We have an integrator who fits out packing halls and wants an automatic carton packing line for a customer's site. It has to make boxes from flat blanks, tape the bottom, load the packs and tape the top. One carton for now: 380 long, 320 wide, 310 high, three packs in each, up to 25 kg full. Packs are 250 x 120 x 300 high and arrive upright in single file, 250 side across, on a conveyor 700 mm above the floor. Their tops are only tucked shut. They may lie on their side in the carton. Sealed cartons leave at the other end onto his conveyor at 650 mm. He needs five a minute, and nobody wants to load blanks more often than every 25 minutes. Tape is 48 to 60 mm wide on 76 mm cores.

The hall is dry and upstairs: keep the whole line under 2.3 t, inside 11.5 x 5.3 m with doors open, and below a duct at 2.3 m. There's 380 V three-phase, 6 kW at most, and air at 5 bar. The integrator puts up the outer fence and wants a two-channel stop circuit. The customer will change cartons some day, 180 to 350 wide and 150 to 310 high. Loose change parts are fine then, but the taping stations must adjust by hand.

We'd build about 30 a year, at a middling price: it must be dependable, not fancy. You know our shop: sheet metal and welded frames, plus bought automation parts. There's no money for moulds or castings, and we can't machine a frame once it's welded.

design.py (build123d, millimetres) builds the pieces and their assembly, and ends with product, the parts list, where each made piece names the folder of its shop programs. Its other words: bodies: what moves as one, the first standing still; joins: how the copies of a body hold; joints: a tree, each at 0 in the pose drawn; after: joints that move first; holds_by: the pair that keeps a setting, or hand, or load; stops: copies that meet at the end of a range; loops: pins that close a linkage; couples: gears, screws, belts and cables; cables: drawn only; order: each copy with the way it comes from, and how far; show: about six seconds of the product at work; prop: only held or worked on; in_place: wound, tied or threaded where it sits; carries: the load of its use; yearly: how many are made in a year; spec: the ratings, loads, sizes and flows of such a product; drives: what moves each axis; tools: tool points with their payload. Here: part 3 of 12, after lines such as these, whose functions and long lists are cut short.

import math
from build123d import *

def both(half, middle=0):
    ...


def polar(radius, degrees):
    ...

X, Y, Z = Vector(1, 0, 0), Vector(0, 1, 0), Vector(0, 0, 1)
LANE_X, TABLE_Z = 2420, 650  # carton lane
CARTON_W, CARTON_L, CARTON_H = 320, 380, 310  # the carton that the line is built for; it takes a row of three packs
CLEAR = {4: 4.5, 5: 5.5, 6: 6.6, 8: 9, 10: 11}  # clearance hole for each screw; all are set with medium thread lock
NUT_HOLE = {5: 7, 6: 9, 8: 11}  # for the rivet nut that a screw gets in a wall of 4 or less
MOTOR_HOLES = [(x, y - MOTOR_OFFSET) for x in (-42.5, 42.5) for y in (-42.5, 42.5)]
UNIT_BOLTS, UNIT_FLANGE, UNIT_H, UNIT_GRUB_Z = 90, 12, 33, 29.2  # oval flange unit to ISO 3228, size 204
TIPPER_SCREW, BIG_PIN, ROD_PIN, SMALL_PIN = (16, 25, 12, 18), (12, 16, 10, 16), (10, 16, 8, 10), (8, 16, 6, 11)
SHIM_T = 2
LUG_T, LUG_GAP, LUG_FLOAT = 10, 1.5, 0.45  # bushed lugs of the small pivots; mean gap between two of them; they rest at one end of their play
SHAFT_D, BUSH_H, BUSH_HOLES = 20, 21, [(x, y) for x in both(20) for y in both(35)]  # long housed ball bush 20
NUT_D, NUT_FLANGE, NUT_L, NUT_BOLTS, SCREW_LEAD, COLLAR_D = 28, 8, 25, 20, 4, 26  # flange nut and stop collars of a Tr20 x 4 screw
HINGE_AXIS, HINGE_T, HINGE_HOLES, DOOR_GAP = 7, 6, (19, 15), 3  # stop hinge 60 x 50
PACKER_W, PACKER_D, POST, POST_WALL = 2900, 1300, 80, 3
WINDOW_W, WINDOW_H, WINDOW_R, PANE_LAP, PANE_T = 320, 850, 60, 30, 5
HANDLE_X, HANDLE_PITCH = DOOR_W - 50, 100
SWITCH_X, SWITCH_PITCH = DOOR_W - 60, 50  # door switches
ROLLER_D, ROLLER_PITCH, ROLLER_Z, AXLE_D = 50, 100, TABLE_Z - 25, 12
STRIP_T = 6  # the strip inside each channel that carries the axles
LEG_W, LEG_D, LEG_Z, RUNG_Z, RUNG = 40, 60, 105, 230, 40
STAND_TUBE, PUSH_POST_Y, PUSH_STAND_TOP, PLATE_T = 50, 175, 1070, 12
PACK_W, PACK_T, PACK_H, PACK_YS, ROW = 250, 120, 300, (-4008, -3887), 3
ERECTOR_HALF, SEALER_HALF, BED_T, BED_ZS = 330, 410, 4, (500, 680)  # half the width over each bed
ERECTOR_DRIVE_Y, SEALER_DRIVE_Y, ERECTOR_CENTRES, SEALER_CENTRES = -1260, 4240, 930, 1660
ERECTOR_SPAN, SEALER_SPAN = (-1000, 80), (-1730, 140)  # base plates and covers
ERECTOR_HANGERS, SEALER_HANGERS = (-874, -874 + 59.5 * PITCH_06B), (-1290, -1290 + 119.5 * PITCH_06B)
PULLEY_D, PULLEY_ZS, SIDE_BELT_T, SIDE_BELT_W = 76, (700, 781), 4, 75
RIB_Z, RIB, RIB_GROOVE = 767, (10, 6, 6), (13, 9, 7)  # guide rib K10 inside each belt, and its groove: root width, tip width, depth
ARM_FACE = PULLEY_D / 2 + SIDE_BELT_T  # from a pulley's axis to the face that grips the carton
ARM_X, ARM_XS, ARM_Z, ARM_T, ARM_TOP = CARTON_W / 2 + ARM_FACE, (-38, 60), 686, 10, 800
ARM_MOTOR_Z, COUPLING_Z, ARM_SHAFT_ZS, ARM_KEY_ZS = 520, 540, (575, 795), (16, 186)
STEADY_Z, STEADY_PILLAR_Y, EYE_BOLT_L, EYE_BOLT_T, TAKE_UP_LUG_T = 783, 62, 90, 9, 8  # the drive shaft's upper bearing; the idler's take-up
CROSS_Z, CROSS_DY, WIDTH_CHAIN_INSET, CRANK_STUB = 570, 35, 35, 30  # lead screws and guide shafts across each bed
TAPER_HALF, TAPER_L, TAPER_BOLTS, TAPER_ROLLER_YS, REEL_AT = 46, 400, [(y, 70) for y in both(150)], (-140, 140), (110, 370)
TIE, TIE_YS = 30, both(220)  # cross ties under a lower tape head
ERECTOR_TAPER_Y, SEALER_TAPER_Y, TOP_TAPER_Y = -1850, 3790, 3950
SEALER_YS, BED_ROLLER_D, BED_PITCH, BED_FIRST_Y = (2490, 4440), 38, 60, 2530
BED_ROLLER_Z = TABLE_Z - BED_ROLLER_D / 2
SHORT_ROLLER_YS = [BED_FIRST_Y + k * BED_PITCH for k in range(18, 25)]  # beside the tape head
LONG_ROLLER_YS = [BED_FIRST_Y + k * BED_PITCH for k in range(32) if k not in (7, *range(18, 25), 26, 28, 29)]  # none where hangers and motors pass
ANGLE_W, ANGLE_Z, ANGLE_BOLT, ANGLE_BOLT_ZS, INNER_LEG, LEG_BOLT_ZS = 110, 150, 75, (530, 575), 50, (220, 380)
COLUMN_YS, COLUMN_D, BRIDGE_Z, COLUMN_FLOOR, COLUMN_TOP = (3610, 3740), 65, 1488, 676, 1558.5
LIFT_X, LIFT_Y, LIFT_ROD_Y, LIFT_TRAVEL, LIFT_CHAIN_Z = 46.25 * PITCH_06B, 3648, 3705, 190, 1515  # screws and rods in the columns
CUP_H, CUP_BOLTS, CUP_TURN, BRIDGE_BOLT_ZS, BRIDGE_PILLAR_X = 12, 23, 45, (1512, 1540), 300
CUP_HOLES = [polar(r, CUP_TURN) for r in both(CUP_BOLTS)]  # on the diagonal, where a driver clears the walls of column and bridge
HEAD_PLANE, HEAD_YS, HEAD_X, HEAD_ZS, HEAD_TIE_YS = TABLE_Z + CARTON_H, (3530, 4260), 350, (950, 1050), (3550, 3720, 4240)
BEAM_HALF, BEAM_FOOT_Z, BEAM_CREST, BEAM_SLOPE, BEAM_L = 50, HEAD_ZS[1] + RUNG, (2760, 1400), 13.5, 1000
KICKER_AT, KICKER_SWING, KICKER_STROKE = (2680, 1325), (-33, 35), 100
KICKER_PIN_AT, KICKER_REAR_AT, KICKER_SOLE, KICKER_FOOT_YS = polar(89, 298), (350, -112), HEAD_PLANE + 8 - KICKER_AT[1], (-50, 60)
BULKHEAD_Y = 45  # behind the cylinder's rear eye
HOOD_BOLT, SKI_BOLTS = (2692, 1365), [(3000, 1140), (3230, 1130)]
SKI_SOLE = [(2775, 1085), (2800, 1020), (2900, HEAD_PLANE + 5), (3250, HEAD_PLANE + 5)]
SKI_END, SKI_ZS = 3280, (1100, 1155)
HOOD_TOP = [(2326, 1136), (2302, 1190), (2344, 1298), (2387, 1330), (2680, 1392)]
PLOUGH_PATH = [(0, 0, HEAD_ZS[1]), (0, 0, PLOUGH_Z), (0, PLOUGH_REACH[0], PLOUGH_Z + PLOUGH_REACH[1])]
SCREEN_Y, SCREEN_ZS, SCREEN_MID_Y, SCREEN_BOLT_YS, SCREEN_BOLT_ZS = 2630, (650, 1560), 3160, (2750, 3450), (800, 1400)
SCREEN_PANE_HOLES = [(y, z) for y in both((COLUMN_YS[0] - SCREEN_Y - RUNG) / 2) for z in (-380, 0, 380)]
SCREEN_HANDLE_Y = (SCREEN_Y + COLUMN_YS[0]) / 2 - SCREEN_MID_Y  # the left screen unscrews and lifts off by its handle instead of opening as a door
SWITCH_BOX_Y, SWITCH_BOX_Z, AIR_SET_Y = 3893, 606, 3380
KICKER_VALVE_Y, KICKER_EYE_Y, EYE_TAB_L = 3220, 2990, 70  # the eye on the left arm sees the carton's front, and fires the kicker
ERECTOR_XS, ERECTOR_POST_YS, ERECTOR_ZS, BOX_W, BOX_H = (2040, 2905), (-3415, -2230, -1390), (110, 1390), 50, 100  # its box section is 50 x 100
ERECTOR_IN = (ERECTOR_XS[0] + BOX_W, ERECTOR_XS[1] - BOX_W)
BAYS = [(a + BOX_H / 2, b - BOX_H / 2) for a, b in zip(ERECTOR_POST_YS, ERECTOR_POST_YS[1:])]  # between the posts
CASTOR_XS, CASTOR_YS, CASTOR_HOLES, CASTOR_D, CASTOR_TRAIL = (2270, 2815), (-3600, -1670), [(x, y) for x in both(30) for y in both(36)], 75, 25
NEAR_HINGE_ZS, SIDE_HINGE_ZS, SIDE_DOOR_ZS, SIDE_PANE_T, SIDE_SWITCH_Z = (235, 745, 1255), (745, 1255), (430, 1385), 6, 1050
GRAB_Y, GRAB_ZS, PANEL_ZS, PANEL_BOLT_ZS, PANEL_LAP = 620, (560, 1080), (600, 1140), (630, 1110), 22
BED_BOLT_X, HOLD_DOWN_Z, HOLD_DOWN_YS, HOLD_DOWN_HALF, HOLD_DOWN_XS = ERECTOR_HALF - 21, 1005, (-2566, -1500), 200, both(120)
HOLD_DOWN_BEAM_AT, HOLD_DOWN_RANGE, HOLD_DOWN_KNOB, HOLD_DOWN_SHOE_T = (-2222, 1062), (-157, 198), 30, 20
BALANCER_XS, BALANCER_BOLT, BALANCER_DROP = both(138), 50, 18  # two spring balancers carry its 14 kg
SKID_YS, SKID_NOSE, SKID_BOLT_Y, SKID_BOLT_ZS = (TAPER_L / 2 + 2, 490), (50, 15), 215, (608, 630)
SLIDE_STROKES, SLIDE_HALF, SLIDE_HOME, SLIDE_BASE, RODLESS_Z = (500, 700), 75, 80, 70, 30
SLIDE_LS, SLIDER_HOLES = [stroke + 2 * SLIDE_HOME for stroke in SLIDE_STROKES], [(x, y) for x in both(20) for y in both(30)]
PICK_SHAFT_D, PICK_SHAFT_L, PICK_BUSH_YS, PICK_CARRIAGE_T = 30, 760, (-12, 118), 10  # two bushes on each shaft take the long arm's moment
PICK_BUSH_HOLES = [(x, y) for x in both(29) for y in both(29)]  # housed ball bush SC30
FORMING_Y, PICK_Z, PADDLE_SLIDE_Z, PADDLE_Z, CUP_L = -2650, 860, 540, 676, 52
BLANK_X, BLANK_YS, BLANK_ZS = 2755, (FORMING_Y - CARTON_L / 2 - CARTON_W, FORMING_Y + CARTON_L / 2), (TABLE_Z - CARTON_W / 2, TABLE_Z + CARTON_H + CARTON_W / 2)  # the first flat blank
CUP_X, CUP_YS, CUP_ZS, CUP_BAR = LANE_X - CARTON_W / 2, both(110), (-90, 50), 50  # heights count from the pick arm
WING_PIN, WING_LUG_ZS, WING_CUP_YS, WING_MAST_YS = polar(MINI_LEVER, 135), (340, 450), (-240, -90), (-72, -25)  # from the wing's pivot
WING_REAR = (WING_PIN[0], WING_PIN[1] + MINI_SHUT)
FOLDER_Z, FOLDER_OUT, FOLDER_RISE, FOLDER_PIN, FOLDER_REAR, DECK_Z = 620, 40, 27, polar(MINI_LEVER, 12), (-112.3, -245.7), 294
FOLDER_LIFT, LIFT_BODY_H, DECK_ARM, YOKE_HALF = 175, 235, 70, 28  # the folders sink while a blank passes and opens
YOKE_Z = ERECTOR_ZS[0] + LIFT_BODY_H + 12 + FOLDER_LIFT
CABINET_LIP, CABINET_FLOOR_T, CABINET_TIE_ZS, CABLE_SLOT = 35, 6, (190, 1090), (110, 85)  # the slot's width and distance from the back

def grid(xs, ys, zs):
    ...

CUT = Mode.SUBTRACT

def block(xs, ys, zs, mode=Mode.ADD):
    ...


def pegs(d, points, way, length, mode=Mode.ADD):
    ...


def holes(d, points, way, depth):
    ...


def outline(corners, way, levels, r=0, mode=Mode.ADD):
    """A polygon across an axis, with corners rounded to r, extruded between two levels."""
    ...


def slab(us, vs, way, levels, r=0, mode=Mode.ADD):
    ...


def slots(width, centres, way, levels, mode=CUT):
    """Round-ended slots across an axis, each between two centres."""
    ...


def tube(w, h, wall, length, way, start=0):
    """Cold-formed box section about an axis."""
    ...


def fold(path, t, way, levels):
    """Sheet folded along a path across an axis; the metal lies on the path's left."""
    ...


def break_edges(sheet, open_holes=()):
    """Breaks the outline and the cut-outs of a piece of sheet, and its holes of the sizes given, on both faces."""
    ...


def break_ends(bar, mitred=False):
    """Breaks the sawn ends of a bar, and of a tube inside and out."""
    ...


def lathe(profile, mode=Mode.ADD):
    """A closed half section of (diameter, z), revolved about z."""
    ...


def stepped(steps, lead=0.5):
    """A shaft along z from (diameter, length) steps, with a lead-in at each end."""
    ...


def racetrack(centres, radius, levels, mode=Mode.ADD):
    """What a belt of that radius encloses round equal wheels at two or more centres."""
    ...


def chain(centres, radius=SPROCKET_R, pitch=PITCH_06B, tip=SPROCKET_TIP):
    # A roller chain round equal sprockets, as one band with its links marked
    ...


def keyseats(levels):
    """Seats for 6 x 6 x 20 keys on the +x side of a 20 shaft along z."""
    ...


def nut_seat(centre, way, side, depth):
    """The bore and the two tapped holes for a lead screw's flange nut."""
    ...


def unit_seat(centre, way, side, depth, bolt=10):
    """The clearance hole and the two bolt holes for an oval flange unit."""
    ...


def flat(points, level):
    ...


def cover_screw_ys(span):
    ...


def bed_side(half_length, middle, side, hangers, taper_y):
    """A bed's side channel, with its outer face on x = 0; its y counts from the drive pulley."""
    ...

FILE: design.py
def make_product_pack():
    with BuildPart() as pack:
        slab(both(PACK_W / 2), both(PACK_T / 2), Z, (0, PACK_H), 8)
    return pack.part


# ======== Side belts and tape heads
def make_arm_plate(centres, span):
    with BuildPart() as plate:
        slab(ARM_XS, span, Z, both(ARM_T / 2), 3)
        unit_seat((0, 0, -ARM_T / 2), Z, Y, ARM_T)
        slots(CLEAR[8], [((0, -centres - 20), (0, 10 - centres))], Z, both(ARM_T / 2))  # tensions the belt
        holes(5, grid(ARM_XS[1], [sum(span) / 2 + y for y in cover_screw_ys(span)], 0), -X, 16)
        break_edges(plate)
    return plate.part


def make_arm_cover(span, post_ys=()):
    half, back = (span[1] - span[0]) / 2 + 2.5, ARM_XS[1] + 2
    with BuildPart() as cover:
        fold([(back, ARM_Z - 4), (back, ARM_TOP), (ARM_XS[0], ARM_TOP)], 2, Y, both(half - 5.5))
        fold([(-10, -half), (back, -half), (back, half), (-10, half)], 2, Z, (ARM_Z - 4, ARM_TOP - 5.5))
        holes(CLEAR[6], grid(back, cover_screw_ys(span), ARM_Z + ARM_T / 2), -X, 2)  # a size up, for the long pitch
        block((-10, 12), both(half), (ARM_Z - 4, ARM_Z + ARM_T), CUT)  # for the take-up nut
        for y in post_ys:
            holes(CLEAR[8], [(0, y, ARM_TOP)], -Z, 2)
        break_edges(cover)
    return cover.part


def make_belt_backing(centres):  # the belt's rib rides on its top edge
    with BuildPart() as backing:
        slab((70 - centres, -55), (ARM_Z + ARM_T, RIB_Z - RIB[0] / 2), X, both(2))
        break_edges(backing)
    return backing.part


def make_arm_hanger():  # reaches down between two rollers
    top, half = ARM_Z - CROSS_Z, CROSS_DY + 25
    with BuildPart() as hanger:
        outline([(-half, -30), (half, -30), (half, 30), (30, 38), (30, top), (-30, top), (-30, 38), (-half, 30)], X, both(PLATE_T / 2))
        nut_seat((-PLATE_T / 2, CROSS_DY, 0), X, Z, PLATE_T)
        holes(25, [(-PLATE_T / 2, -CROSS_DY, 0)], X, PLATE_T)
    return hanger.part


def make_motor_seat_web():
    with BuildPart() as web:
        outline([(-34, 4), (74, 4), (74, 110), (52, ARM_Z - ARM_MOTOR_Z), (-34, ARM_Z - ARM_MOTOR_Z)], Y, both(2))
    return web.part


def make_motor_seat():
    with BuildPart() as seat:
        slab((-34, 74), both(70), Z, (0, 4))
        holes(44, [(0, 0, 0)], Z, 4)
        holes(CLEAR[8], [(-y, x, 0) for x, y in MOTOR_HOLES], Z, 4)
    return seat.part


def make_coupling():
    with BuildPart() as coupling:
        lathe([(15.02, 0), (40, 0), (40, 25), (38, 25), (38, 41), (40, 41), (40, 66), (20.02, 66), (20.02, 35), (15.02, 35)])
        block((0, 9.8), both(2.51), (0, 35), CUT)
        block((0, 12.8), both(3.01), (35, 66), CUT)
        holes(6, grid(0, 0, (10, 54)), Y, 20)
    return coupling.part


def make_pulley_shaft():
    with BuildPart() as shaft:
        stepped([(SHAFT_D, STEADY_Z - ARM_SHAFT_ZS[0]), (15.01, ARM_SHAFT_ZS[1] - STEADY_Z)], 1)  # seat for a 6002
        keyseats(ARM_KEY_ZS)
    return shaft.part


def pulley_face():
    """Half section of a side belt pulley's rim, from the bottom up."""
    high, middle, (root, tip, deep) = PULLEY_ZS[1] - PULLEY_ZS[0], RIB_Z - PULLEY_ZS[0], RIB_GROOVE
    groove = [(PULLEY_D, middle - root / 2), (PULLEY_D - 2 * deep, middle - tip / 2), (PULLEY_D - 2 * deep, middle + tip / 2), (PULLEY_D, middle + root / 2)]
    return [(PULLEY_D - 2, 0), (PULLEY_D, 1), *groove, (PULLEY_D, high - 1), (PULLEY_D - 2, high)]


def make_drive_pulley():
    high = PULLEY_ZS[1] - PULLEY_ZS[0]
    with BuildPart() as pulley:
        lathe([(33, 0), *pulley_face(), (21, high), (20.02, high - 0.5), (20.02, 42), (21, 41), (32, 41), (32, 0.5)])
        block((0, 12.8), both(3.03), (0, high), CUT)  # keyway 6 D10
        holes(6, [(0, 0, RIB_Z - PULLEY_ZS[0])], Y, PULLEY_D / 2)
    return pulley.part


def make_steady_plate():  # seat for a 6002; it unscrews for a new belt
    with BuildPart() as plate:
        slab(both(24), both(STEADY_PILLAR_Y + 12), Z, (0, ARM_T), 10)
        holes(32, [(0, 0, 0)], Z, ARM_T)
        holes(CLEAR[8], grid(0, both(STEADY_PILLAR_Y), 0), Z, ARM_T)
    return plate.part


def make_arm_pillar(top):
    with BuildPart() as pillar:
        pegs(20, [(0, 0, top)], -Z, top - ARM_Z - ARM_T)
        holes(8, [(0, 0, top)], -Z, 20)
    return pillar.part


def make_take_up_lug():  # the eye bolt is laid in from the side; its nut bears on the lug and on the plate's end
    with BuildPart() as lug:
        slab((-24, 10), (-20, 0), Y, (0, TAKE_UP_LUG_T))
        block((-CLEAR[8] / 2, 10), (0, TAKE_UP_LUG_T), (-EYE_BOLT_T, 0), CUT)
    return lug.part


def make_eye_bolt():
    with BuildPart() as bolt:
        pegs(18, [(0, 0, -EYE_BOLT_T / 2)], Z, EYE_BOLT_T)
        pegs(8, [(0, 0, 0)], -Y, EYE_BOLT_L)
        holes(8.2, [(0, 0, -EYE_BOLT_T / 2)], Z, EYE_BOLT_T)
    return bolt.part


def make_idler_pulley():  # seats for two 6002
    high = PULLEY_ZS[1] - PULLEY_ZS[0]
    with BuildPart() as pulley:
        lathe([(33, 0), *pulley_face(), (33, high), (31.99, high - 0.5), (31.99, high - 9), (28, high - 9), (28, 9), (31.99, 9), (31.99, 0.5)])
    return pulley.part


def make_idler_axle():
    foot = PULLEY_ZS[0] - ARM_Z - ARM_T
    with BuildPart() as axle:
        stepped([(19, foot), (15.01, PULLEY_ZS[1] - PULLEY_ZS[0])])
        holes(8, [(0, 0, 0)], Z, 20)
        holes(8, [(0, 0, PULLEY_ZS[1] - ARM_Z - ARM_T)], -Z, 20)
    return axle.part


def make_outer_ring(outside, land, width):  # with its balls and seals
    with BuildPart() as ring:
        lathe([(land + 0.1, 0.3), (outside - 3, 0.3), (outside - 3, 0), (outside, 0), (outside, width), (outside - 3, width), (outside - 3, width - 0.3), (land + 0.1, width - 0.3),
               (land + 0.1, width / 2 + 1.5), (land - 1.9, width / 2 + 1.5), (land - 1.9, width / 2 - 1.5), (land + 0.1, width / 2 - 1.5)])
    return ring.part


def make_inner_ring(bore, land, width):
    with BuildPart() as ring:
        lathe([(bore, 0), (land, 0), (land, width / 2 - 1.55), (land - 2, width / 2 - 1.55), (land - 2, width / 2 + 1.55), (land, width / 2 + 1.55), (land, width), (bore, width)])
    return ring.part


def make_side_belt(centres):
    axes, (root, tip, deep) = [(0, 0), (0, -centres)], RIB
    with BuildPart() as belt:
        racetrack(axes, ARM_FACE, both(SIDE_BELT_W / 2, sum(PULLEY_ZS) / 2))
        racetrack(axes, PULLEY_D / 2 - deep, PULLEY_ZS, CUT)
        for end, side in zip(PULLEY_ZS, (-1, 1)):  # the rib's flanks are drawn square, at its mean width
            racetrack(axes, PULLEY_D / 2, sorted((end, RIB_Z + side * (root + tip) / 4)), CUT)
    return belt.part


def make_width_screw(half, gaps):
    near, far = (gap / 2 + ARM_FACE - PLATE_T / 2 for gap in gaps)  # a nut's seat at each end of its travel
    with BuildPart() as screw:
        pegs(SHAFT_D, [(0, 0, -half - UNIT_H)], Z, 2 * (half + UNIT_H) + CRANK_STUB)
        for side in (-1, 1):
            pegs(COLLAR_D, grid(0, 0, (side * (near - NUT_FLANGE - 10), side * (far + NUT_L))), Z * side, 10)
        keyseats([half - WIDTH_CHAIN_INSET + 9])
    return screw.part


def make_link_chain(ends):
    with BuildPart() as loop:
        chain([(0, 0), (ends[1] - ends[0], 0)])
    return loop.part


def make_bed_tie(half):
    with BuildPart() as tie:
        tube(TIE, TIE, 3, 2 * half - 24, X, 12 - half)
        holes(NUT_HOLE[6], grid(both(half - 22), 0, -TIE / 2), Z, 3)
        break_ends(tie)
    return tie.part


def make_tape_head():  # z points away from the carton; rollers and reel turn and yield as sold, and are drawn at rest without their springs
    end, outside, inside = TAPER_L / 2, TAPER_HALF - SHIM_T, TAPER_HALF - SHIM_T - 3  # shims fill the gaps to its welded rails
    with BuildPart() as head:
        for side in (-1, 1):
            outline([(-end, 2), (end, 2), (end, 100), (end - 50, 145), (50 - end, 145), (-end, 100)], X, (side * inside, side * outside), 6)
            for y in TAPER_ROLLER_YS:  # swing arms
                slots(22, [((y, -34), (y / 3, 60))], X, (side * 32, side * 36), Mode.ADD)
        pegs(14, [(-inside, y, z) for y, z in (*TAPER_BOLTS, *((y / 3, 60) for y in TAPER_ROLLER_YS), (0, 125), (REEL_AT[0], 125))], X, 2 * inside)
        pegs(10, grid(-34, TAPER_ROLLER_YS, -34), X, 68)
        pegs(48, grid(-30, TAPER_ROLLER_YS, -34), X, 60)
        outline([(-47, 54), (-8, -12), (-4, -10), (-40, 62)], X, both(30))  # guarded blade
        slab(both(20, REEL_AT[0]), (110, REEL_AT[1] + 20), X, (inside - 5, inside))  # reel arm
        pegs(76, [(-26, *REEL_AT)], X, 52)
        pegs(20, [(-40, *REEL_AT)], X, inside + 40)
        for side in (-1, 1):
            holes(6, [(side * outside, y, z) for y, z in TAPER_BOLTS], -X * side, 14)
    return head.part


def make_tape_roll():
    with BuildPart() as roll:
        lathe([(76, -24), (200, -24), (200, 24), (76, 24)])
    return roll.part


# ======== Sealer
def make_sealer_side(side):
    middle, half = sum(SEALER_YS) / 2 - SEALER_DRIVE_Y, (SEALER_YS[1] - SEALER_YS[0]) / 2
    with BuildPart() as channel:
        bed_side(half - 8, middle, side, SEALER_HANGERS, SEALER_TAPER_Y - SEALER_DRIVE_Y)
        holes(CLEAR[8], grid(0, both(half - ANGLE_BOLT, middle), ANGLE_BOLT_ZS), -X * side, BED_T)
        holes(CLEAR[5], grid(0, [y - SEALER_DRIVE_Y for y in SCREEN_BOLT_YS], SCREEN_ZS[0] + 12), -X * side, BED_T)
        if side < 0:
            holes(CLEAR[6], grid(0, both(80, SWITCH_BOX_Y - SEALER_DRIVE_Y), CROSS_Z) + grid(0, [y + dy - SEALER_DRIVE_Y for y in (AIR_SET_Y, KICKER_VALVE_Y) for dy in both(25)], CROSS_Z), X, BED_T)
        break_edges(channel)
    return channel.part


def make_sealer_axle_strip():
    with BuildPart() as strip:
        slab((SEALER_YS[0] + 20, SEALER_YS[1] - 30), both(15), X, both(STRIP_T / 2), 2)
        holes(AXLE_D + 0.3, grid(-STRIP_T / 2, LONG_ROLLER_YS + SHORT_ROLLER_YS, 0), X, STRIP_T)
        for y in SEALER_HANGERS:  # clear of the bearing units' nuts
            block(both(STRIP_T / 2), both(13, SEALER_DRIVE_Y + y + CROSS_DY), (-15, -4), CUT)
        break_edges(strip)
    return strip.part


def make_sealer_seat_rail():  # holds the tape head and the short rollers
    foot, head, low = TIE_YS[1] + TIE / 2, TAPER_L / 2 + 5, BED_ZS[0] + BED_T + TIE
    with BuildPart() as rail:
        outline([(-foot, low), (foot, low), (foot, low + 30), (head, low + 70), (head, TABLE_Z - 3), (-head, TABLE_Z - 3), (-head, low + 70), (-foot, low + 30)], X, both(STRIP_T / 2))
        holes(AXLE_D + 0.3, grid(-STRIP_T / 2, [y - SEALER_TAPER_Y for y in SHORT_ROLLER_YS], BED_ROLLER_Z), X, STRIP_T)
        holes(CLEAR[6], [(-STRIP_T / 2, y, TABLE_Z - z) for y, z in TAPER_BOLTS], X, STRIP_T)
        break_edges(rail)
    return rail.part


def make_angle_leg():
    bolt = -3 - INNER_LEG / 2
    with BuildPart() as leg:
        fold([(0, -ANGLE_W), (0, 0), (-ANGLE_W, 0)], 3, Z, (ANGLE_Z, BED_ZS[1]))
        for way, point in ((X, lambda u, z: (0, u, z)), (Y, lambda u, z: (u, 0, z))):
            holes(CLEAR[8], [point(-ANGLE_BOLT, z) for z in ANGLE_BOLT_ZS], -way, 3)
            slots(CLEAR[8], [((bolt, ANGLE_Z + 30), (bolt, 440))], way, (-3, 0))  # sets the table's height
            outline([(-ANGLE_W, ANGLE_Z), (20 - ANGLE_W, ANGLE_Z), (-ANGLE_W, ANGLE_Z + 20)], way, (-3, 0), mode=CUT)
        break_edges(leg)
    return leg.part


def make_inner_leg():
    with BuildPart() as leg:
        tube(INNER_LEG, INNER_LEG, 3, BED_ZS[0] - 10 - LEG_Z, Z, LEG_Z)
        holes(NUT_HOLE[8], [(INNER_LEG / 2, 0, LEG_BOLT_ZS[0])], -X, 3)
        holes(NUT_HOLE[8], [(0, INNER_LEG / 2, LEG_BOLT_ZS[1])], -Y, 3)
        break_ends(leg)
    return leg.part


def make_end_tie():
    half = SEALER_HALF - 45
    with BuildPart() as tie:
        tube(RUNG, POST, 3, 2 * half, X, -half)
        holes(NUT_HOLE[8], grid(both(SEALER_HALF + 3 - ANGLE_BOLT), RUNG / 2, [z - sum(ANGLE_BOLT_ZS) / 2 for z in ANGLE_BOLT_ZS]), -Y, 3)
        break_ends(tie)
    return tie.part


def make_eye_tab():
    with BuildPart() as tab:
        slab(both(18), (-18, EYE_TAB_L), Z, (0, 3), 2)
        holes(18.5, [(0, 0, 0)], Z, 3)
    return tab.part


def make_column():
    half = (COLUMN_YS[1] - COLUMN_YS[0]) / 2
    with BuildPart() as column:
        fold([(0, -half), (COLUMN_D, -half), (COLUMN_D, half), (0, half)], 3, Z, (BED_ZS[0] + 10, COLUMN_TOP))
        holes(CLEAR[5], grid(RUNG / 2, -half, SCREEN_BOLT_ZS), Y, 2 * half)
        holes(CLEAR[6], grid(45, -half, BRIDGE_BOLT_ZS), Y, 2 * half)
        break_edges(column)
    return column.part


def make_column_floor():
    with BuildPart() as plate:
        slab((SEALER_HALF - LIFT_X, SEALER_HALF + COLUMN_D - 3 - LIFT_X), (COLUMN_YS[0] + 3, COLUMN_YS[1] - 3), Z, both(5), 5)
        holes(CLEAR[8], [(0, LIFT_ROD_Y, -5)], Z, 10)
        holes(CLEAR[5], [(x, LIFT_Y + y, -5) for x, y in CUP_HOLES], Z, 10)
    return plate.part


def make_bearing_cup():  # seat for a 6002, open at the back for the press sleeve
    with BuildPart() as cup:
        lathe([(28, 0), (57, 0), (58, 0.5), (58, CUP_H - 0.5), (57, CUP_H), (33, CUP_H), (31.99, CUP_H - 0.5), (31.99, CUP_H - 9), (28, CUP_H - 9)])
        holes(5, grid(both(CUP_BOLTS), 0, 0), Z, CUP_H)
    return cup.part


def make_lift_screw():
    with BuildPart() as screw:
        pegs(15, [(0, 0, COLUMN_FLOOR + CUP_H - 9)], Z, 908)
        chamfer(screw.edges().filter_by(GeomType.CIRCLE), 0.5)  # leads the bearings on
        pegs(SHAFT_D, [(0, 0, COLUMN_FLOOR + CUP_H)], Z, BRIDGE_Z - COLUMN_FLOOR - 2 * CUP_H)
        pegs(COLLAR_D, grid(0, 0, (HEAD_ZS[0] - LIFT_TRAVEL - NUT_FLANGE - 10, HEAD_ZS[0] + LIFT_TRAVEL + NUT_L)), Z, 10)
    return screw.part


def make_bridge():
    half, (front, back) = SEALER_HALF + COLUMN_D - 8, (COLUMN_YS[0] + 3, COLUMN_YS[1] - 3)
    with BuildPart() as bridge:
        fold([(front, COLUMN_TOP), (front, BRIDGE_Z), (back, BRIDGE_Z), (back, COLUMN_TOP)], 4, X, both(half))
        holes(18, grid(both(LIFT_X), LIFT_Y, BRIDGE_Z), Z, 4)
        holes(CLEAR[5], [(side * (LIFT_X + x), LIFT_Y + y, BRIDGE_Z) for side in (-1, 1) for x, y in CUP_HOLES], Z, 4)
        holes(CLEAR[8], grid(both(LIFT_X), LIFT_ROD_Y, BRIDGE_Z), Z, 4)
        holes(6, grid(both(BRIDGE_PILLAR_X), LIFT_ROD_Y, BRIDGE_Z), Z, 4)
        holes(CLEAR[6], grid(both(SEALER_HALF + 45), back, BRIDGE_BOLT_ZS), -Y, 4)
        break_edges(bridge)
    return bridge.part


def make_bridge_lid():
    with BuildPart() as lid:
        slab(both(SEALER_HALF + COLUMN_D), COLUMN_YS, Z, (COLUMN_TOP, COLUMN_TOP + 1.5), 5)
        holes(18, grid(both(LIFT_X), LIFT_Y, COLUMN_TOP), Z, 1.5)
        holes(CLEAR[6], grid(both(BRIDGE_PILLAR_X), LIFT_ROD_Y, COLUMN_TOP), Z, 1.5)
        break_edges(lid)
    return lid.part


def make_head_side():
    with BuildPart() as side:
        tube(RUNG, HEAD_ZS[1] - HEAD_ZS[0], 2, HEAD_YS[1] - HEAD_YS[0], Y, HEAD_YS[0])
        break_ends(side)
    return side.part


def make_head_tie():
    half = HEAD_X + RUNG / 2
    with BuildPart() as tie:
        tube(RUNG, RUNG, 2, 2 * half, X, -half)
        for side in (-1, 1):
            outline([(side * half, -RUNG / 2), (side * half, RUNG / 2), (side * (half - RUNG), RUNG / 2)], Y, both(RUNG), mode=CUT)
        break_ends(tie, mitred=True)
    return tie.part


def make_lift_lug():
    with BuildPart() as lug:
        slab((HEAD_X + RUNG / 2 - LIFT_X, 22), (COLUMN_YS[0] + 10, COLUMN_YS[1] - 12), Z, both(PLATE_T / 2))
        nut_seat((0, LIFT_Y, -PLATE_T / 2), Z, Y, PLATE_T)
        holes(25, [(0, LIFT_ROD_Y, -PLATE_T / 2)], Z, PLATE_T)
    return lug.part


def make_head_rail():
    with BuildPart() as rail:
        outline([(HEAD_YS[0], HEAD_ZS[1]), (HEAD_YS[0], HEAD_PLANE + 70), (HEAD_YS[0] + 220, HEAD_PLANE), (HEAD_YS[1], HEAD_PLANE), (HEAD_YS[1], HEAD_ZS[1])], X, both(STRIP_T / 2))
        holes(CLEAR[6], [(-STRIP_T / 2, TOP_TAPER_Y + y, HEAD_PLANE + z) for y, z in TAPER_BOLTS], X, STRIP_T)
        break_edges(rail)
    return rail.part


def make_beam_cheek():
    run, drop = polar(BEAM_L, -BEAM_SLOPE)
    with BuildPart() as cheek:
        outline([(2690, 1275), (2655, 1325), (2685, 1382), BEAM_CREST, (BEAM_CREST[0] + run, BEAM_CREST[1] + drop), (BEAM_CREST[0] + run, BEAM_FOOT_Z), (HEAD_YS[0] - 10, BEAM_FOOT_Z), (2940, 1125)], X, both(1.5))
        holes(CLEAR[8], [(-1.5, *KICKER_AT)], X, 3)
        holes(NUT_HOLE[6], [(-1.5, y, z) for y, z in (HOOD_BOLT, *SKI_BOLTS)], X, 3)
        holes(24, [(-1.5, KICKER_AT[0] + KICKER_REAR_AT[0], KICKER_AT[1] + KICKER_REAR_AT[1])], X, 3)  # reaches the cylinder's pin
        break_edges(cheek)
    return cheek.part


def make_beam_top():
    with BuildPart() as top:
        slab(both(BEAM_HALF - 3), (0, BEAM_L), Z, (-3, 0))
        for y in (60, 200, 440, 590, 740, 890):
            slab(both(28), (y - 40, y + 60), Z, (-3, 0), 8, CUT)
        break_edges(top)
    return top.part


def make_kicker_lug():
    with BuildPart() as lug:
        outline([(-18, -18), (BULKHEAD_Y, -40), (BULKHEAD_Y, 40), (-18, 18)], X, (-PLATE_T, 0))
        holes(10, [(0, 0, 0)], -X, PLATE_T)
    return lug.part


def make_beam_bulkhead():  # takes the kicker's thrust into both cheeks
    with BuildPart() as bulkhead:
        slab(both(BEAM_HALF - 3), both(70), Y, (0, LUG_T))
    return bulkhead.part


def make_kicker_pin():
    with BuildPart() as pin:
        stepped([(SHAFT_D, 2 * BEAM_HALF - 6)])
        holes(8, [(0, 0, 0)], Z, 20)
        holes(8, [(0, 0, 2 * BEAM_HALF - 6)], -Z, 20)
    return pin.part


def make_kicker_hub():
    half = BEAM_HALF - 3.2
    with BuildPart() as hub:
        lathe([(26, -half), (35, -half), (36, 0.5 - half), (36, half - 0.5), (35, half), (26, half), (25, half - 0.5), (25, half - 30), (22, half - 30), (22, 30 - half), (25, 30 - half), (25, 0.5 - half)])
    return hub.part


def make_kicker_arm():
    with BuildPart() as arm:
        outline([(-22, 28), (-34, -10), (-8, KICKER_SOLE), (18, KICKER_SOLE), (62, -84), (34, 0), (22, 28)], X, (-PLATE_T, 0))
        holes(36.4, [(0, 0, 0)], -X, PLATE_T)
        holes(10, [(0, *KICKER_PIN_AT)], -X, PLATE_T)
        break_edges(arm)
    return arm.part


def make_kicker_foot():
    with BuildPart() as foot:
        slab(both(40), KICKER_FOOT_YS, Z, (-4, 0), 10)
    return foot.part


def make_hood_side():
    with BuildPart() as side:
        outline([*HOOD_TOP, (2695, 1395), (2714, 1322), (2680, 1295)], X, both(1))
        holes(CLEAR[8], [(-1, *KICKER_AT)], X, 2)
        holes(CLEAR[6], [(-1, *HOOD_BOLT)], X, 2)
        break_edges(side)
    return side.part


def make_hood_top():
    with BuildPart() as top:
        fold(HOOD_TOP[::-1], 2, X, both(BEAM_HALF))
        break_edges(top)
    return top.part


def make_ski_sole():  # folds the front flap, and holds both short flaps down
    (root, level), (tip, _) = SKI_SOLE[2:]
    with BuildPart() as sole:
        fold(SKI_SOLE, 2, X, both(BEAM_HALF))
        for side in (-1, 1):
            outline([(side * BEAM_HALF, root + 30), (side * BEAM_HALF, tip), (side * 12, tip)], Z, (level, level + 2), mode=CUT)
        break_edges(sole)
    return sole.part


def make_ski_side():
    low, high = SKI_ZS
    with BuildPart() as side:
        outline([*SKI_SOLE[:3], (SKI_SOLE[2][0], low - 20), (SKI_SOLE[2][0] + 20, low), (SKI_END, low), (SKI_END, high), (2890, high)], X, both(1))
        holes(CLEAR[6], [(-1, y, z) for y, z in SKI_BOLTS], X, 2)
        break_edges(side)
    return side.part


def make_ski_keel():  # its flange is welded to the left side
    root, level, top = SKI_SOLE[2][0] + 5, SKI_SOLE[2][1] + 2, SKI_ZS[0] + 2
    with BuildPart() as keel:
        fold([(1, level), (1, top), (-BEAM_HALF, top)], 2, Y, (root, SKI_END))
        outline([(root + 200, level), (SKI_END, level), (SKI_END, level + 45), (root + 245, level + 45)], X, both(1), mode=CUT)
        break_edges(keel)
    return keel.part


def make_folding_rod():
    with BuildPart() as rod:
        with BuildLine() as path:
            FilletPolyline(*PLOUGH_PATH, radius=30)
        with BuildSketch(Plane.XY.offset(HEAD_ZS[1])):
            Circle(6)
        sweep(path=path.wire())
    return rod.part


def make_screen_post():
    with BuildPart() as post:
        tube(RUNG, RUNG, 3, SCREEN_ZS[1] - SCREEN_ZS[0], Z, SCREEN_ZS[0])
        holes(NUT_HOLE[5], grid(-RUNG / 2, 0, [sum(SCREEN_ZS) / 2 + z for y, z in SCREEN_PANE_HOLES if y > 0]), X, RUNG)
        holes(NUT_HOLE[5], grid(0, RUNG / 2, SCREEN_BOLT_ZS), -Y, 3)
        break_ends(post)
    return post.part


def make_screen_rail():
    with BuildPart() as rail:
        tube(RUNG, RUNG, 2, COLUMN_YS[0] - SCREEN_Y - 2 * RUNG, Y, SCREEN_Y + RUNG)
        holes(NUT_HOLE[5], grid(-RUNG / 2, SCREEN_BOLT_YS, 12 - RUNG / 2), X, RUNG)
        break_ends(rail)
    return rail.part


def make_screen_mullion():
    with BuildPart() as post:
        tube(RUNG, RUNG, 2, SCREEN_ZS[1] - SCREEN_ZS[0] - 2 * RUNG, Z, SCREEN_ZS[0] + RUNG)
        holes(CLEAR[6], grid(-RUNG / 2, 0, both(HANDLE_PITCH / 2, sum(SCREEN_ZS) / 2)), X, 2)
        holes(13, grid(RUNG / 2, 0, both(HANDLE_PITCH / 2, sum(SCREEN_ZS) / 2)), -X, 2)  # the handle's screws pass
        break_ends(post)
    return post.part

def make_screen_pane():
    with BuildPart() as pane:
        slab(both((COLUMN_YS[0] - SCREEN_Y) / 2 - 6), both((SCREEN_ZS[1] - SCREEN_ZS[0]) / 2 - 6), X, (0, PANE_T), 5)
        holes(7, [(0, y, z) for y, z in SCREEN_PANE_HOLES] + grid(0, SCREEN_HANDLE_Y, both(HANDLE_PITCH / 2)), X, PANE_T)
    return pane.part


def make_switch_box():
    with BuildPart() as box:
        slab(both(149), both(102.5), Z, (0, 110), 4)
        slab(both(147), both(100.5), Z, (12, 108), 3, CUT)
        pegs(30, grid((-90, -30), -50, 110), Z, 12)
        pegs(40, [(80, -50, 110)], Z, 28)
        holes(6, grid(both(80), SWITCH_BOX_Z - CROSS_Z, 0), Z, 10)
    return box.part


def make_air_set():  # y points down
    with BuildPart() as unit:
        slab(both(35), both(20), Z, (0, 20), 3)
        slab(both(70), both(22), Z, (20, 66), 5)
        pegs(40, grid(both(24), 22, 43), Y, 95)  # bowls
        pegs(32, [(-24, -22, 43)], -Y, 55)  # regulator's knob
        pegs(42, [(-24, 0, 66)], Z, 18)  # gauge
        block((15, 45), (-60, -22), (28, 58))  # coil
        holes(6, grid(both(25), 0, 0), Z, 12)
    return unit.part


def make_kicker_valve():
    with BuildPart() as valve:
        slab(both(40), both(18), Z, (0, 45), 3)
        block((-70, -40), both(11), (15, 45))  # coil
        holes(6, grid(both(25), 0, 0), Z, 12)
    return valve.part


# ======== Erector: frame and guards
def make_erector_post(number):  # left and right are drilled alike
    leaf_y = (BOX_H / 2 - HINGE_INSET, -18 - HINGE_HOLES[0], HINGE_INSET - BOX_H / 2)[number]
    with BuildPart() as post:
        tube(BOX_W, BOX_H, 3, ERECTOR_ZS[1] - ERECTOR_ZS[0] - 2, Z, ERECTOR_ZS[0])
        holes(NUT_HOLE[5], grid(BOX_W / 2, leaf_y, [z + dz for z in (SIDE_HINGE_ZS if number else NEAR_HINGE_ZS) for dz in both(HINGE_HOLES[1])]), -X, 3)
        holes(NUT_HOLE[5], grid(-BOX_W / 2, ((PANEL_LAP,), both(PANEL_LAP), (-PANEL_LAP,))[number], PANEL_BOLT_ZS), X, 3)
        if number == 0:
            holes(NUT_HOLE[8], grid(0, -BOX_H / 2, [ERECTOR_ZS[0] + z for z in CABINET_TIE_ZS]), Y, 3)
        if number == 1:
            holes(NUT_HOLE[5], grid(BOX_W / 2 - SIDE_PANE_T - 20, BOX_H / 2, both(SWITCH_PITCH / 2, SIDE_SWITCH_Z)), -Y, 3)
        break_ends(post)
    return post.part


def make_erector_post_cap():
    with BuildPart() as cap:
        slab(both(BOX_W / 2 - 1), both(BOX_H / 2 - 1), Z, (-2, 0), 4)
    return cap.part


def make_box_beam(height, length, screws=()):
    with BuildPart() as beam:
        tube(BOX_W, height, 3, length, Y, -length / 2)
        if screws:
            holes(NUT_HOLE[6], grid(BOX_W / 2, screws, 0), -X, 3)
        break_ends(beam)
    return beam.part


def make_cross_beam():
    with BuildPart() as beam:
        tube(BOX_W, BOX_H, 3, ERECTOR_IN[1] - ERECTOR_IN[0], X, ERECTOR_IN[0])
        holes(NUT_HOLE[8], grid(both(BED_BOLT_X, LANE_X), 0, BOX_H / 2), -Z, 3)
        break_ends(beam)
    return beam.part


def make_castor_beam():
    with BuildPart() as beam:
        tube(BOX_H, BOX_W, 3, ERECTOR_IN[1] - ERECTOR_IN[0], X, ERECTOR_IN[0])
        holes(NUT_HOLE[8], [(x + dx, dy, -BOX_W / 2) for x in CASTOR_XS for dx, dy in CASTOR_HOLES], Z, 3)
        break_ends(beam)
    return beam.part


def make_hold_down_beam():
    with BuildPart() as beam:
        tube(BOX_W, BOX_W, 3, ERECTOR_IN[1] - ERECTOR_IN[0] - 4, X, ERECTOR_IN[0] + 2)
        holes(NUT_HOLE[8], grid([LANE_X + x for x in HOLD_DOWN_XS], BOX_W / 2, 0), -Y, 3)
        break_ends(beam)
    return beam.part


def make_cross_rail():
    half = (ERECTOR_IN[1] - ERECTOR_IN[0]) / 2
    with BuildPart() as rail:
        tube(BOX_W, BOX_W, 3, 2 * half, X, -half)
        holes(NUT_HOLE[5], grid([bolt for x in BALANCER_XS for bolt in both(BALANCER_BOLT, LANE_X + x - ERECTOR_MIDDLE)], BOX_W / 2, 0), -Y, 3)
        break_ends(rail)
    return rail.part


def make_balancer():
    with BuildPart() as case:
        slab(both(BALANCER_BOLT + 9), both(10), Y, (0, 3), 4)
        pegs(80, [(0, 0, -BALANCER_DROP)], Y, 34)
        pegs(10, [(0, 11, -BALANCER_DROP)], -Z, 46)  # rope guide
        holes(CLEAR[5], grid(both(BALANCER_BOLT), 0, 0), Y, 3)
    return case.part


def make_hold_down_shoe():  # drawn from its knob
    with BuildPart() as shoe:
        block(both(25), both(60), (-8 - HOLD_DOWN_SHOE_T, -8))
        holes(8, [(0, 0, -8)], -Z, HOLD_DOWN_SHOE_T)
    return shoe.part


def make_hold_down_guide():  # the knob's stud meets the ends of its slot
    low, high = HOLD_DOWN_RANGE
    with BuildPart() as guide:
        slab(both(HOLD_DOWN_KNOB), (low - 25, high + 25), Z, (-8, 0))
        slots(CLEAR[8], [((0, low + 0.5), (0, high - 0.5))], Z, (-8, 0))
        break_edges(guide)
    return guide.part


def make_hold_down_plate():
    with BuildPart() as plate:
        fold([(-HOLD_DOWN_HALF, 25), (-HOLD_DOWN_HALF, 0), (HOLD_DOWN_HALF, 0), (HOLD_DOWN_HALF, 25)], 2, Y, HOLD_DOWN_YS)
        block((-HOLD_DOWN_HALF, CUP_X + 12 - LANE_X), (HOLD_DOWN_YS[0], BLANK_YS[1] - 35), (0, 25), CUT)  # clear of the cups
        break_edges(plate)
    return plate.part


def make_hold_down_rib():
    half, bolt = HOLD_DOWN_HALF - 2, HOLD_DOWN_BEAM_AT[1] - HOLD_DOWN_Z
    with BuildPart() as rib:
        outline([(-half, 25), (-half, 5), (3 - half, 2), (half - 3, 2), (half, 5), (half, 25), (half - 50, bolt + 22), (50 - half, bolt + 22)], Y, (0, 6))
        holes(CLEAR[8], grid(HOLD_DOWN_XS, 0, bolt), Y, 6)
        holes(CLEAR[6], grid(BALANCER_XS, 0, bolt + 12), Y, 6)  # for the balancers' ropes
        break_edges(rib)
    return rib.part


def make_castor():
    axle = CASTOR_D / 2 - ERECTOR_ZS[0]
    with BuildPart() as fork:
        slab(both(40), both(47.5), Z, (-4, 0), 8)
        pegs(56, [(0, 0, -4)], -Z, 20)
        for side in (-1, 1):
            outline([(-20, -20), (20, -20), (12 - CASTOR_TRAIL, axle - 10), (-12 - CASTOR_TRAIL, axle - 10), (-14 - CASTOR_TRAIL, axle + 15)], X, (side * 17, side * 20))
        pegs(10, [(-22, -CASTOR_TRAIL, axle)], X, 44)
        holes(CLEAR[8], flat(CASTOR_HOLES, 0), -Z, 4)
    return fork.part


def make_castor_wheel():
    with BuildPart() as wheel:
        lathe([(10, -16.9), (24, -16.9), (26, -9), (56, -9), (58, -15), (CASTOR_D - 5, -15), (CASTOR_D, -11), (CASTOR_D, 11), (CASTOR_D - 5, 15), (58, 15), (56, 9), (26, 9), (24, 16.9), (10, 16.9)])
    return wheel.part


def make_side_door():
    with BuildPart() as door:
        slab((0, BAYS[1][1] - BAYS[1][0] - 2 * DOOR_GAP), [-z for z in SIDE_DOOR_ZS[::-1]], Y, (0, SIDE_PANE_T), 5)
        holes(CLEAR[5], grid(HINGE_INSET, 0, [dz - z for z in SIDE_HINGE_ZS for dz in both(HINGE_HOLES[1])]) + grid(GRAB_Y, 0, (-GRAB_ZS[0] - 40, 40 - GRAB_ZS[1])), Y, SIDE_PANE_T)
    return door.part


def make_grab_bar():
    with BuildPart() as bar:
        block(both(12.5), (-25, 0), [-z for z in GRAB_ZS])
        holes(5, grid(0, 0, (-GRAB_ZS[0] - 40, 40 - GRAB_ZS[1])), -Y, 16)
        break_ends(bar)
    return bar.part


def make_side_panel(ys):
    with BuildPart() as panel:
        slab((ys[0] - 18, ys[1] + 18), PANEL_ZS, X, (-PANE_T, 0), 5)
        holes(7, grid(0, ys, PANEL_BOLT_ZS), -X, PANE_T)
    return panel.part


def make_erector_side(side):
    with BuildPart() as channel:
        bed_side((ERECTOR_SPAN[1] - ERECTOR_SPAN[0]) / 2, sum(ERECTOR_SPAN) / 2, side, ERECTOR_HANGERS, ERECTOR_TAPER_Y - ERECTOR_DRIVE_Y)
        holes(CLEAR[8], grid((BED_BOLT_X - ERECTOR_HALF) * side, [y - ERECTOR_DRIVE_Y for y in ERECTOR_POST_YS[1:]], BED_ZS[0]), Z, BED_T)
        block(both(40), both(85), (BED_ZS[0], BED_ZS[0] + 12), CUT)  # the motor passes
        break_edges(channel)
    return channel.part


def make_erector_seat_rail():  # holds the tape head
    with BuildPart() as rail:
        slab(both(TIE_YS[1] + 7), (BED_ZS[0] + BED_T + TIE, TABLE_Z - 8), X, both(STRIP_T / 2))
        holes(CLEAR[6], [(-STRIP_T / 2, y, TABLE_Z - z) for y, z in TAPER_BOLTS], X, STRIP_T)
        holes(6, grid(-STRIP_T / 2, both(SKID_BOLT_Y), SKID_BOLT_ZS), X, STRIP_T)
        break_edges(rail)
    return rail.part


def make_skid():  # keeps the folded bottom shut on each side of the tape head
    half = TAPER_HALF + STRIP_T + 3
    with BuildPart() as skid:
        fold([(half, 596), (half, TABLE_Z), (-half, TABLE_Z), (-half, 596)], 3, Y, SKID_YS)
        knee = SKID_YS[1] + 10
        fold([(knee + SKID_NOSE[0], TABLE_Z - SKID_NOSE[1]), (knee, TABLE_Z), (SKID_YS[0], TABLE_Z)], 3, X, both(half - 8))  # its nose picks up sagging flaps
        holes(CLEAR[6], grid(-half, SKID_BOLT_Y, SKID_BOLT_ZS), X, 2 * half)
        break_edges(skid)
    return skid.part


# ======== Erector: slides, cups and folders
def make_slide_end():
    with BuildPart() as plate:
        outline([(-SLIDE_HALF - 20, 2), (SLIDE_HALF + 20, 2), (SLIDE_HALF + 20, 40), (44, SLIDE_BASE), (-44, SLIDE_BASE), (-SLIDE_HALF - 20, 40)], Y, both(5))
        holes(CLEAR[8], [(x, -5, z) for x, z in SLIDE_RODS], Y, 10)
    return plate.part


def make_rodless_cylinder(length):
    with BuildPart() as barrel:
        stepped([(42, 30), (34, length - 60), (42, 30)])
        holes(32, [(0, 0, 30)], Z, length - 60)
        pegs(12, grid(19, 0, (15, length - 15)), X, 14)  # flow controls
        holes(8, [(0, 0, 0)], Z, 20)
        holes(8, [(0, 0, length)], -Z, 20)
    return barrel.part


def make_rodless_slider():
    with BuildPart() as slider:
        slab(both(RODLESS_Z), (0, 2 * RODLESS_Z), Y, both(49), 4)
        holes(34.1, [(0, -49, RODLESS_Z)], Y, 98)
        holes(6, flat(SLIDER_HOLES, 0), Z, 12)
    return slider.part


def make_carriage():
    with BuildPart() as plate:
        slab(both(SLIDE_HALF + 30), both(50), Z, (-6, 0), 6)
        holes(CLEAR[6], flat(SLIDER_HOLES, 0) + [(x + dx, y, 0) for dx in both(SLIDE_HALF) for x, y in BUSH_HOLES], -Z, 6)
    return plate.part


def make_pick_carriage():
    with BuildPart() as plate:
        slab(both(SLIDE_HALF + 40), (PICK_BUSH_YS[0] - 40, PICK_BUSH_YS[1] + 40), Z, (-PICK_CARRIAGE_T, 0), 6)
        holes(CLEAR[6], flat(SLIDER_HOLES, 0), -Z, PICK_CARRIAGE_T)
        holes(CLEAR[8], [(x + dx, y + dy, 0) for dx in both(SLIDE_HALF) for dy in PICK_BUSH_YS for x, y in PICK_BUSH_HOLES], -Z, PICK_CARRIAGE_T)
    return plate.part


def make_pick_ball_bush():
    with BuildPart() as bush:
        outline([(-39, 0), (39, 0), (39, 49), (20, 49), (15, 59.5), (-15, 59.5), (-20, 49), (-39, 49)], Y, both(36))
        holes(PICK_SHAFT_D + 0.04, [(0, -36, RODLESS_Z)], Y, 72)
        holes(8, flat(PICK_BUSH_HOLES, 0), Z, 18)
    return bush.part


def make_pick_end(xs):
    with BuildPart() as plate:
        slab(both(max(xs) + 24), (6, SLIDE_BASE), Y, both(5))
        holes(CLEAR[8], grid(xs, -5, RODLESS_Z), Y, 10)
    return plate.part


def make_square_arm(length):
    with BuildPart() as arm:
        tube(RUNG, RUNG, 3, length, Z)
        break_ends(arm)
    return arm.part


def make_cup_plate():  # its rear upright carries the wing's knuckles
    with BuildPart() as plate:
        slab(CUP_YS, both(RUNG / 2), X, (-8, 0))
        for y, top in zip(CUP_YS, (WING_LUG_ZS[1] - 1, CUP_ZS[1] + 25)):
            slab(both(CUP_BAR / 2, y), (CUP_ZS[0] - 25, top), X, (-8, 0))
        holes(10, grid(0, CUP_YS, CUP_ZS), -X, 8)
        break_edges(plate)
    return plate.part


def make_wing():
    low, high, top, tip = CUP_ZS[0] - 25, CUP_ZS[1] + 25, WING_LUG_ZS[1] + LUG_T, WING_CUP_YS[0] - 25
    with BuildPart() as wing:
        outline([(tip, low), (WING_MAST_YS[1], low), (WING_MAST_YS[1], top), (WING_MAST_YS[0], top), (-125, high), (tip, high)], X, (-CUP_L - 6, -CUP_L))
        slab((WING_CUP_YS[0] + 25, WING_CUP_YS[1] - 25), (low + 25, high - 25), X, (-CUP_L - 6, -CUP_L), 10, CUT)
        holes(10, grid(-CUP_L, WING_CUP_YS, CUP_ZS), -X, 6)
        break_edges(wing)
    return wing.part


def make_wing_lever():
    with BuildPart() as lever:
        slots(24, [((0, 0), WING_PIN)], Z, (0, LUG_T), Mode.ADD)
        outline([(8, -6), (-8, 4), (-CUP_L, WING_MAST_YS[1] - 2), (-CUP_L, WING_MAST_YS[0] + 2), (12 - CUP_L, WING_MAST_YS[0] + 2)], Z, (0, LUG_T))
        holes(10, [(0, 0, 0)], Z, LUG_T)
        holes(ROD_PIN[2], [(*WING_PIN, 0)], Z, LUG_T)
    return lever.part


def make_wing_knuckle(reach):  # the top one reaches back to the cylinder's lug
    near, far = both(CUP_BAR / 2, CARTON_L / 2 + CUP_YS[0])
    with BuildPart() as lug:
        outline([(-11, -11), (11, -11), (11, 30), (24 - CUP_L, far), (-CUP_L, far), (-CUP_L, near), (-11, 15)], Z, both(LUG_T / 2))
        if reach:
            block((-CUP_L, 24 - CUP_L), (far, reach), both(LUG_T / 2))
            holes(CLEAR[6], [(*WING_REAR, -LUG_T / 2)], Z, LUG_T)
        holes(6, [(0, 0, -LUG_T / 2)], Z, LUG_T)
    return lug.part


def make_suction_cup():
    with BuildPart() as cup:
        lathe([(0, -6), (10, -6), (10, 0), (18, 0), (18, 22), (52, 28), (52, 31), (34, 38), (60, CUP_L - 2), (60, CUP_L), (56, CUP_L), (28, 38), (5, 30), (0, 30)])
        pegs(8, [(0, 0, 11)], Y, 20)
    return cup.part


def make_lift_bearer():
    with BuildPart() as bearer:
        block([x - LANE_X for x in ERECTOR_XS], both(50), (-PLATE_T, 0))
        holes(CLEAR[6], grid(0, both(20), 0), -Z, PLATE_T)
        break_ends(bearer)
    return bearer.part


def make_folder_deck():  # a cross round the lift cylinder
    reach = FOLDER_OUT - FOLDER_REAR[0] + 13
    with BuildPart() as deck:
        slab(both(CARTON_W / 2 + reach), both(DECK_ARM), Z, (0, 6))
        slab(both(DECK_ARM), both(CARTON_L / 2 + reach), Z, (0, 6))
        slab(both(YOKE_HALF), both(115), Z, (0, 6), 8, CUT)
        break_edges(deck)
    return deck.part


def make_deck_web():
    with BuildPart() as web:
        outline([(-90, DECK_Z + 6), (90, DECK_Z + 6), (55, YOKE_Z), (-55, YOKE_Z)], X, both(3))
    return web.part


def make_deck_cap():
    with BuildPart() as cap:
        slab(both(55), both(YOKE_HALF + 4), Z, (0, 6), 3)
        holes(CLEAR[6], grid(both(20), 8, 0), Z, 6)
    return cap.part


def make_folder_stand():
    with BuildPart() as stand:
        outline([(-60, DECK_Z + 6 - FOLDER_Z), (12, DECK_Z + 6 - FOLDER_Z), (12, 6), (6, 12), (-12, 12)], Y, both(LUG_T / 2))
        holes(6, [(0, -LUG_T / 2, 0)], Y, LUG_T)
        break_edges(stand)
    return stand.part


def make_folder_cylinder_lug():
    low = DECK_Z + 6 - FOLDER_Z - FOLDER_REAR[1]
    with BuildPart() as lug:
        outline([(-12, low), (26, low), (9, 2), (2, 9), (-9, 9)], Y, both(LUG_T / 2))
        holes(6, [(0, -LUG_T / 2, 0)], Y, LUG_T)
    return lug.part
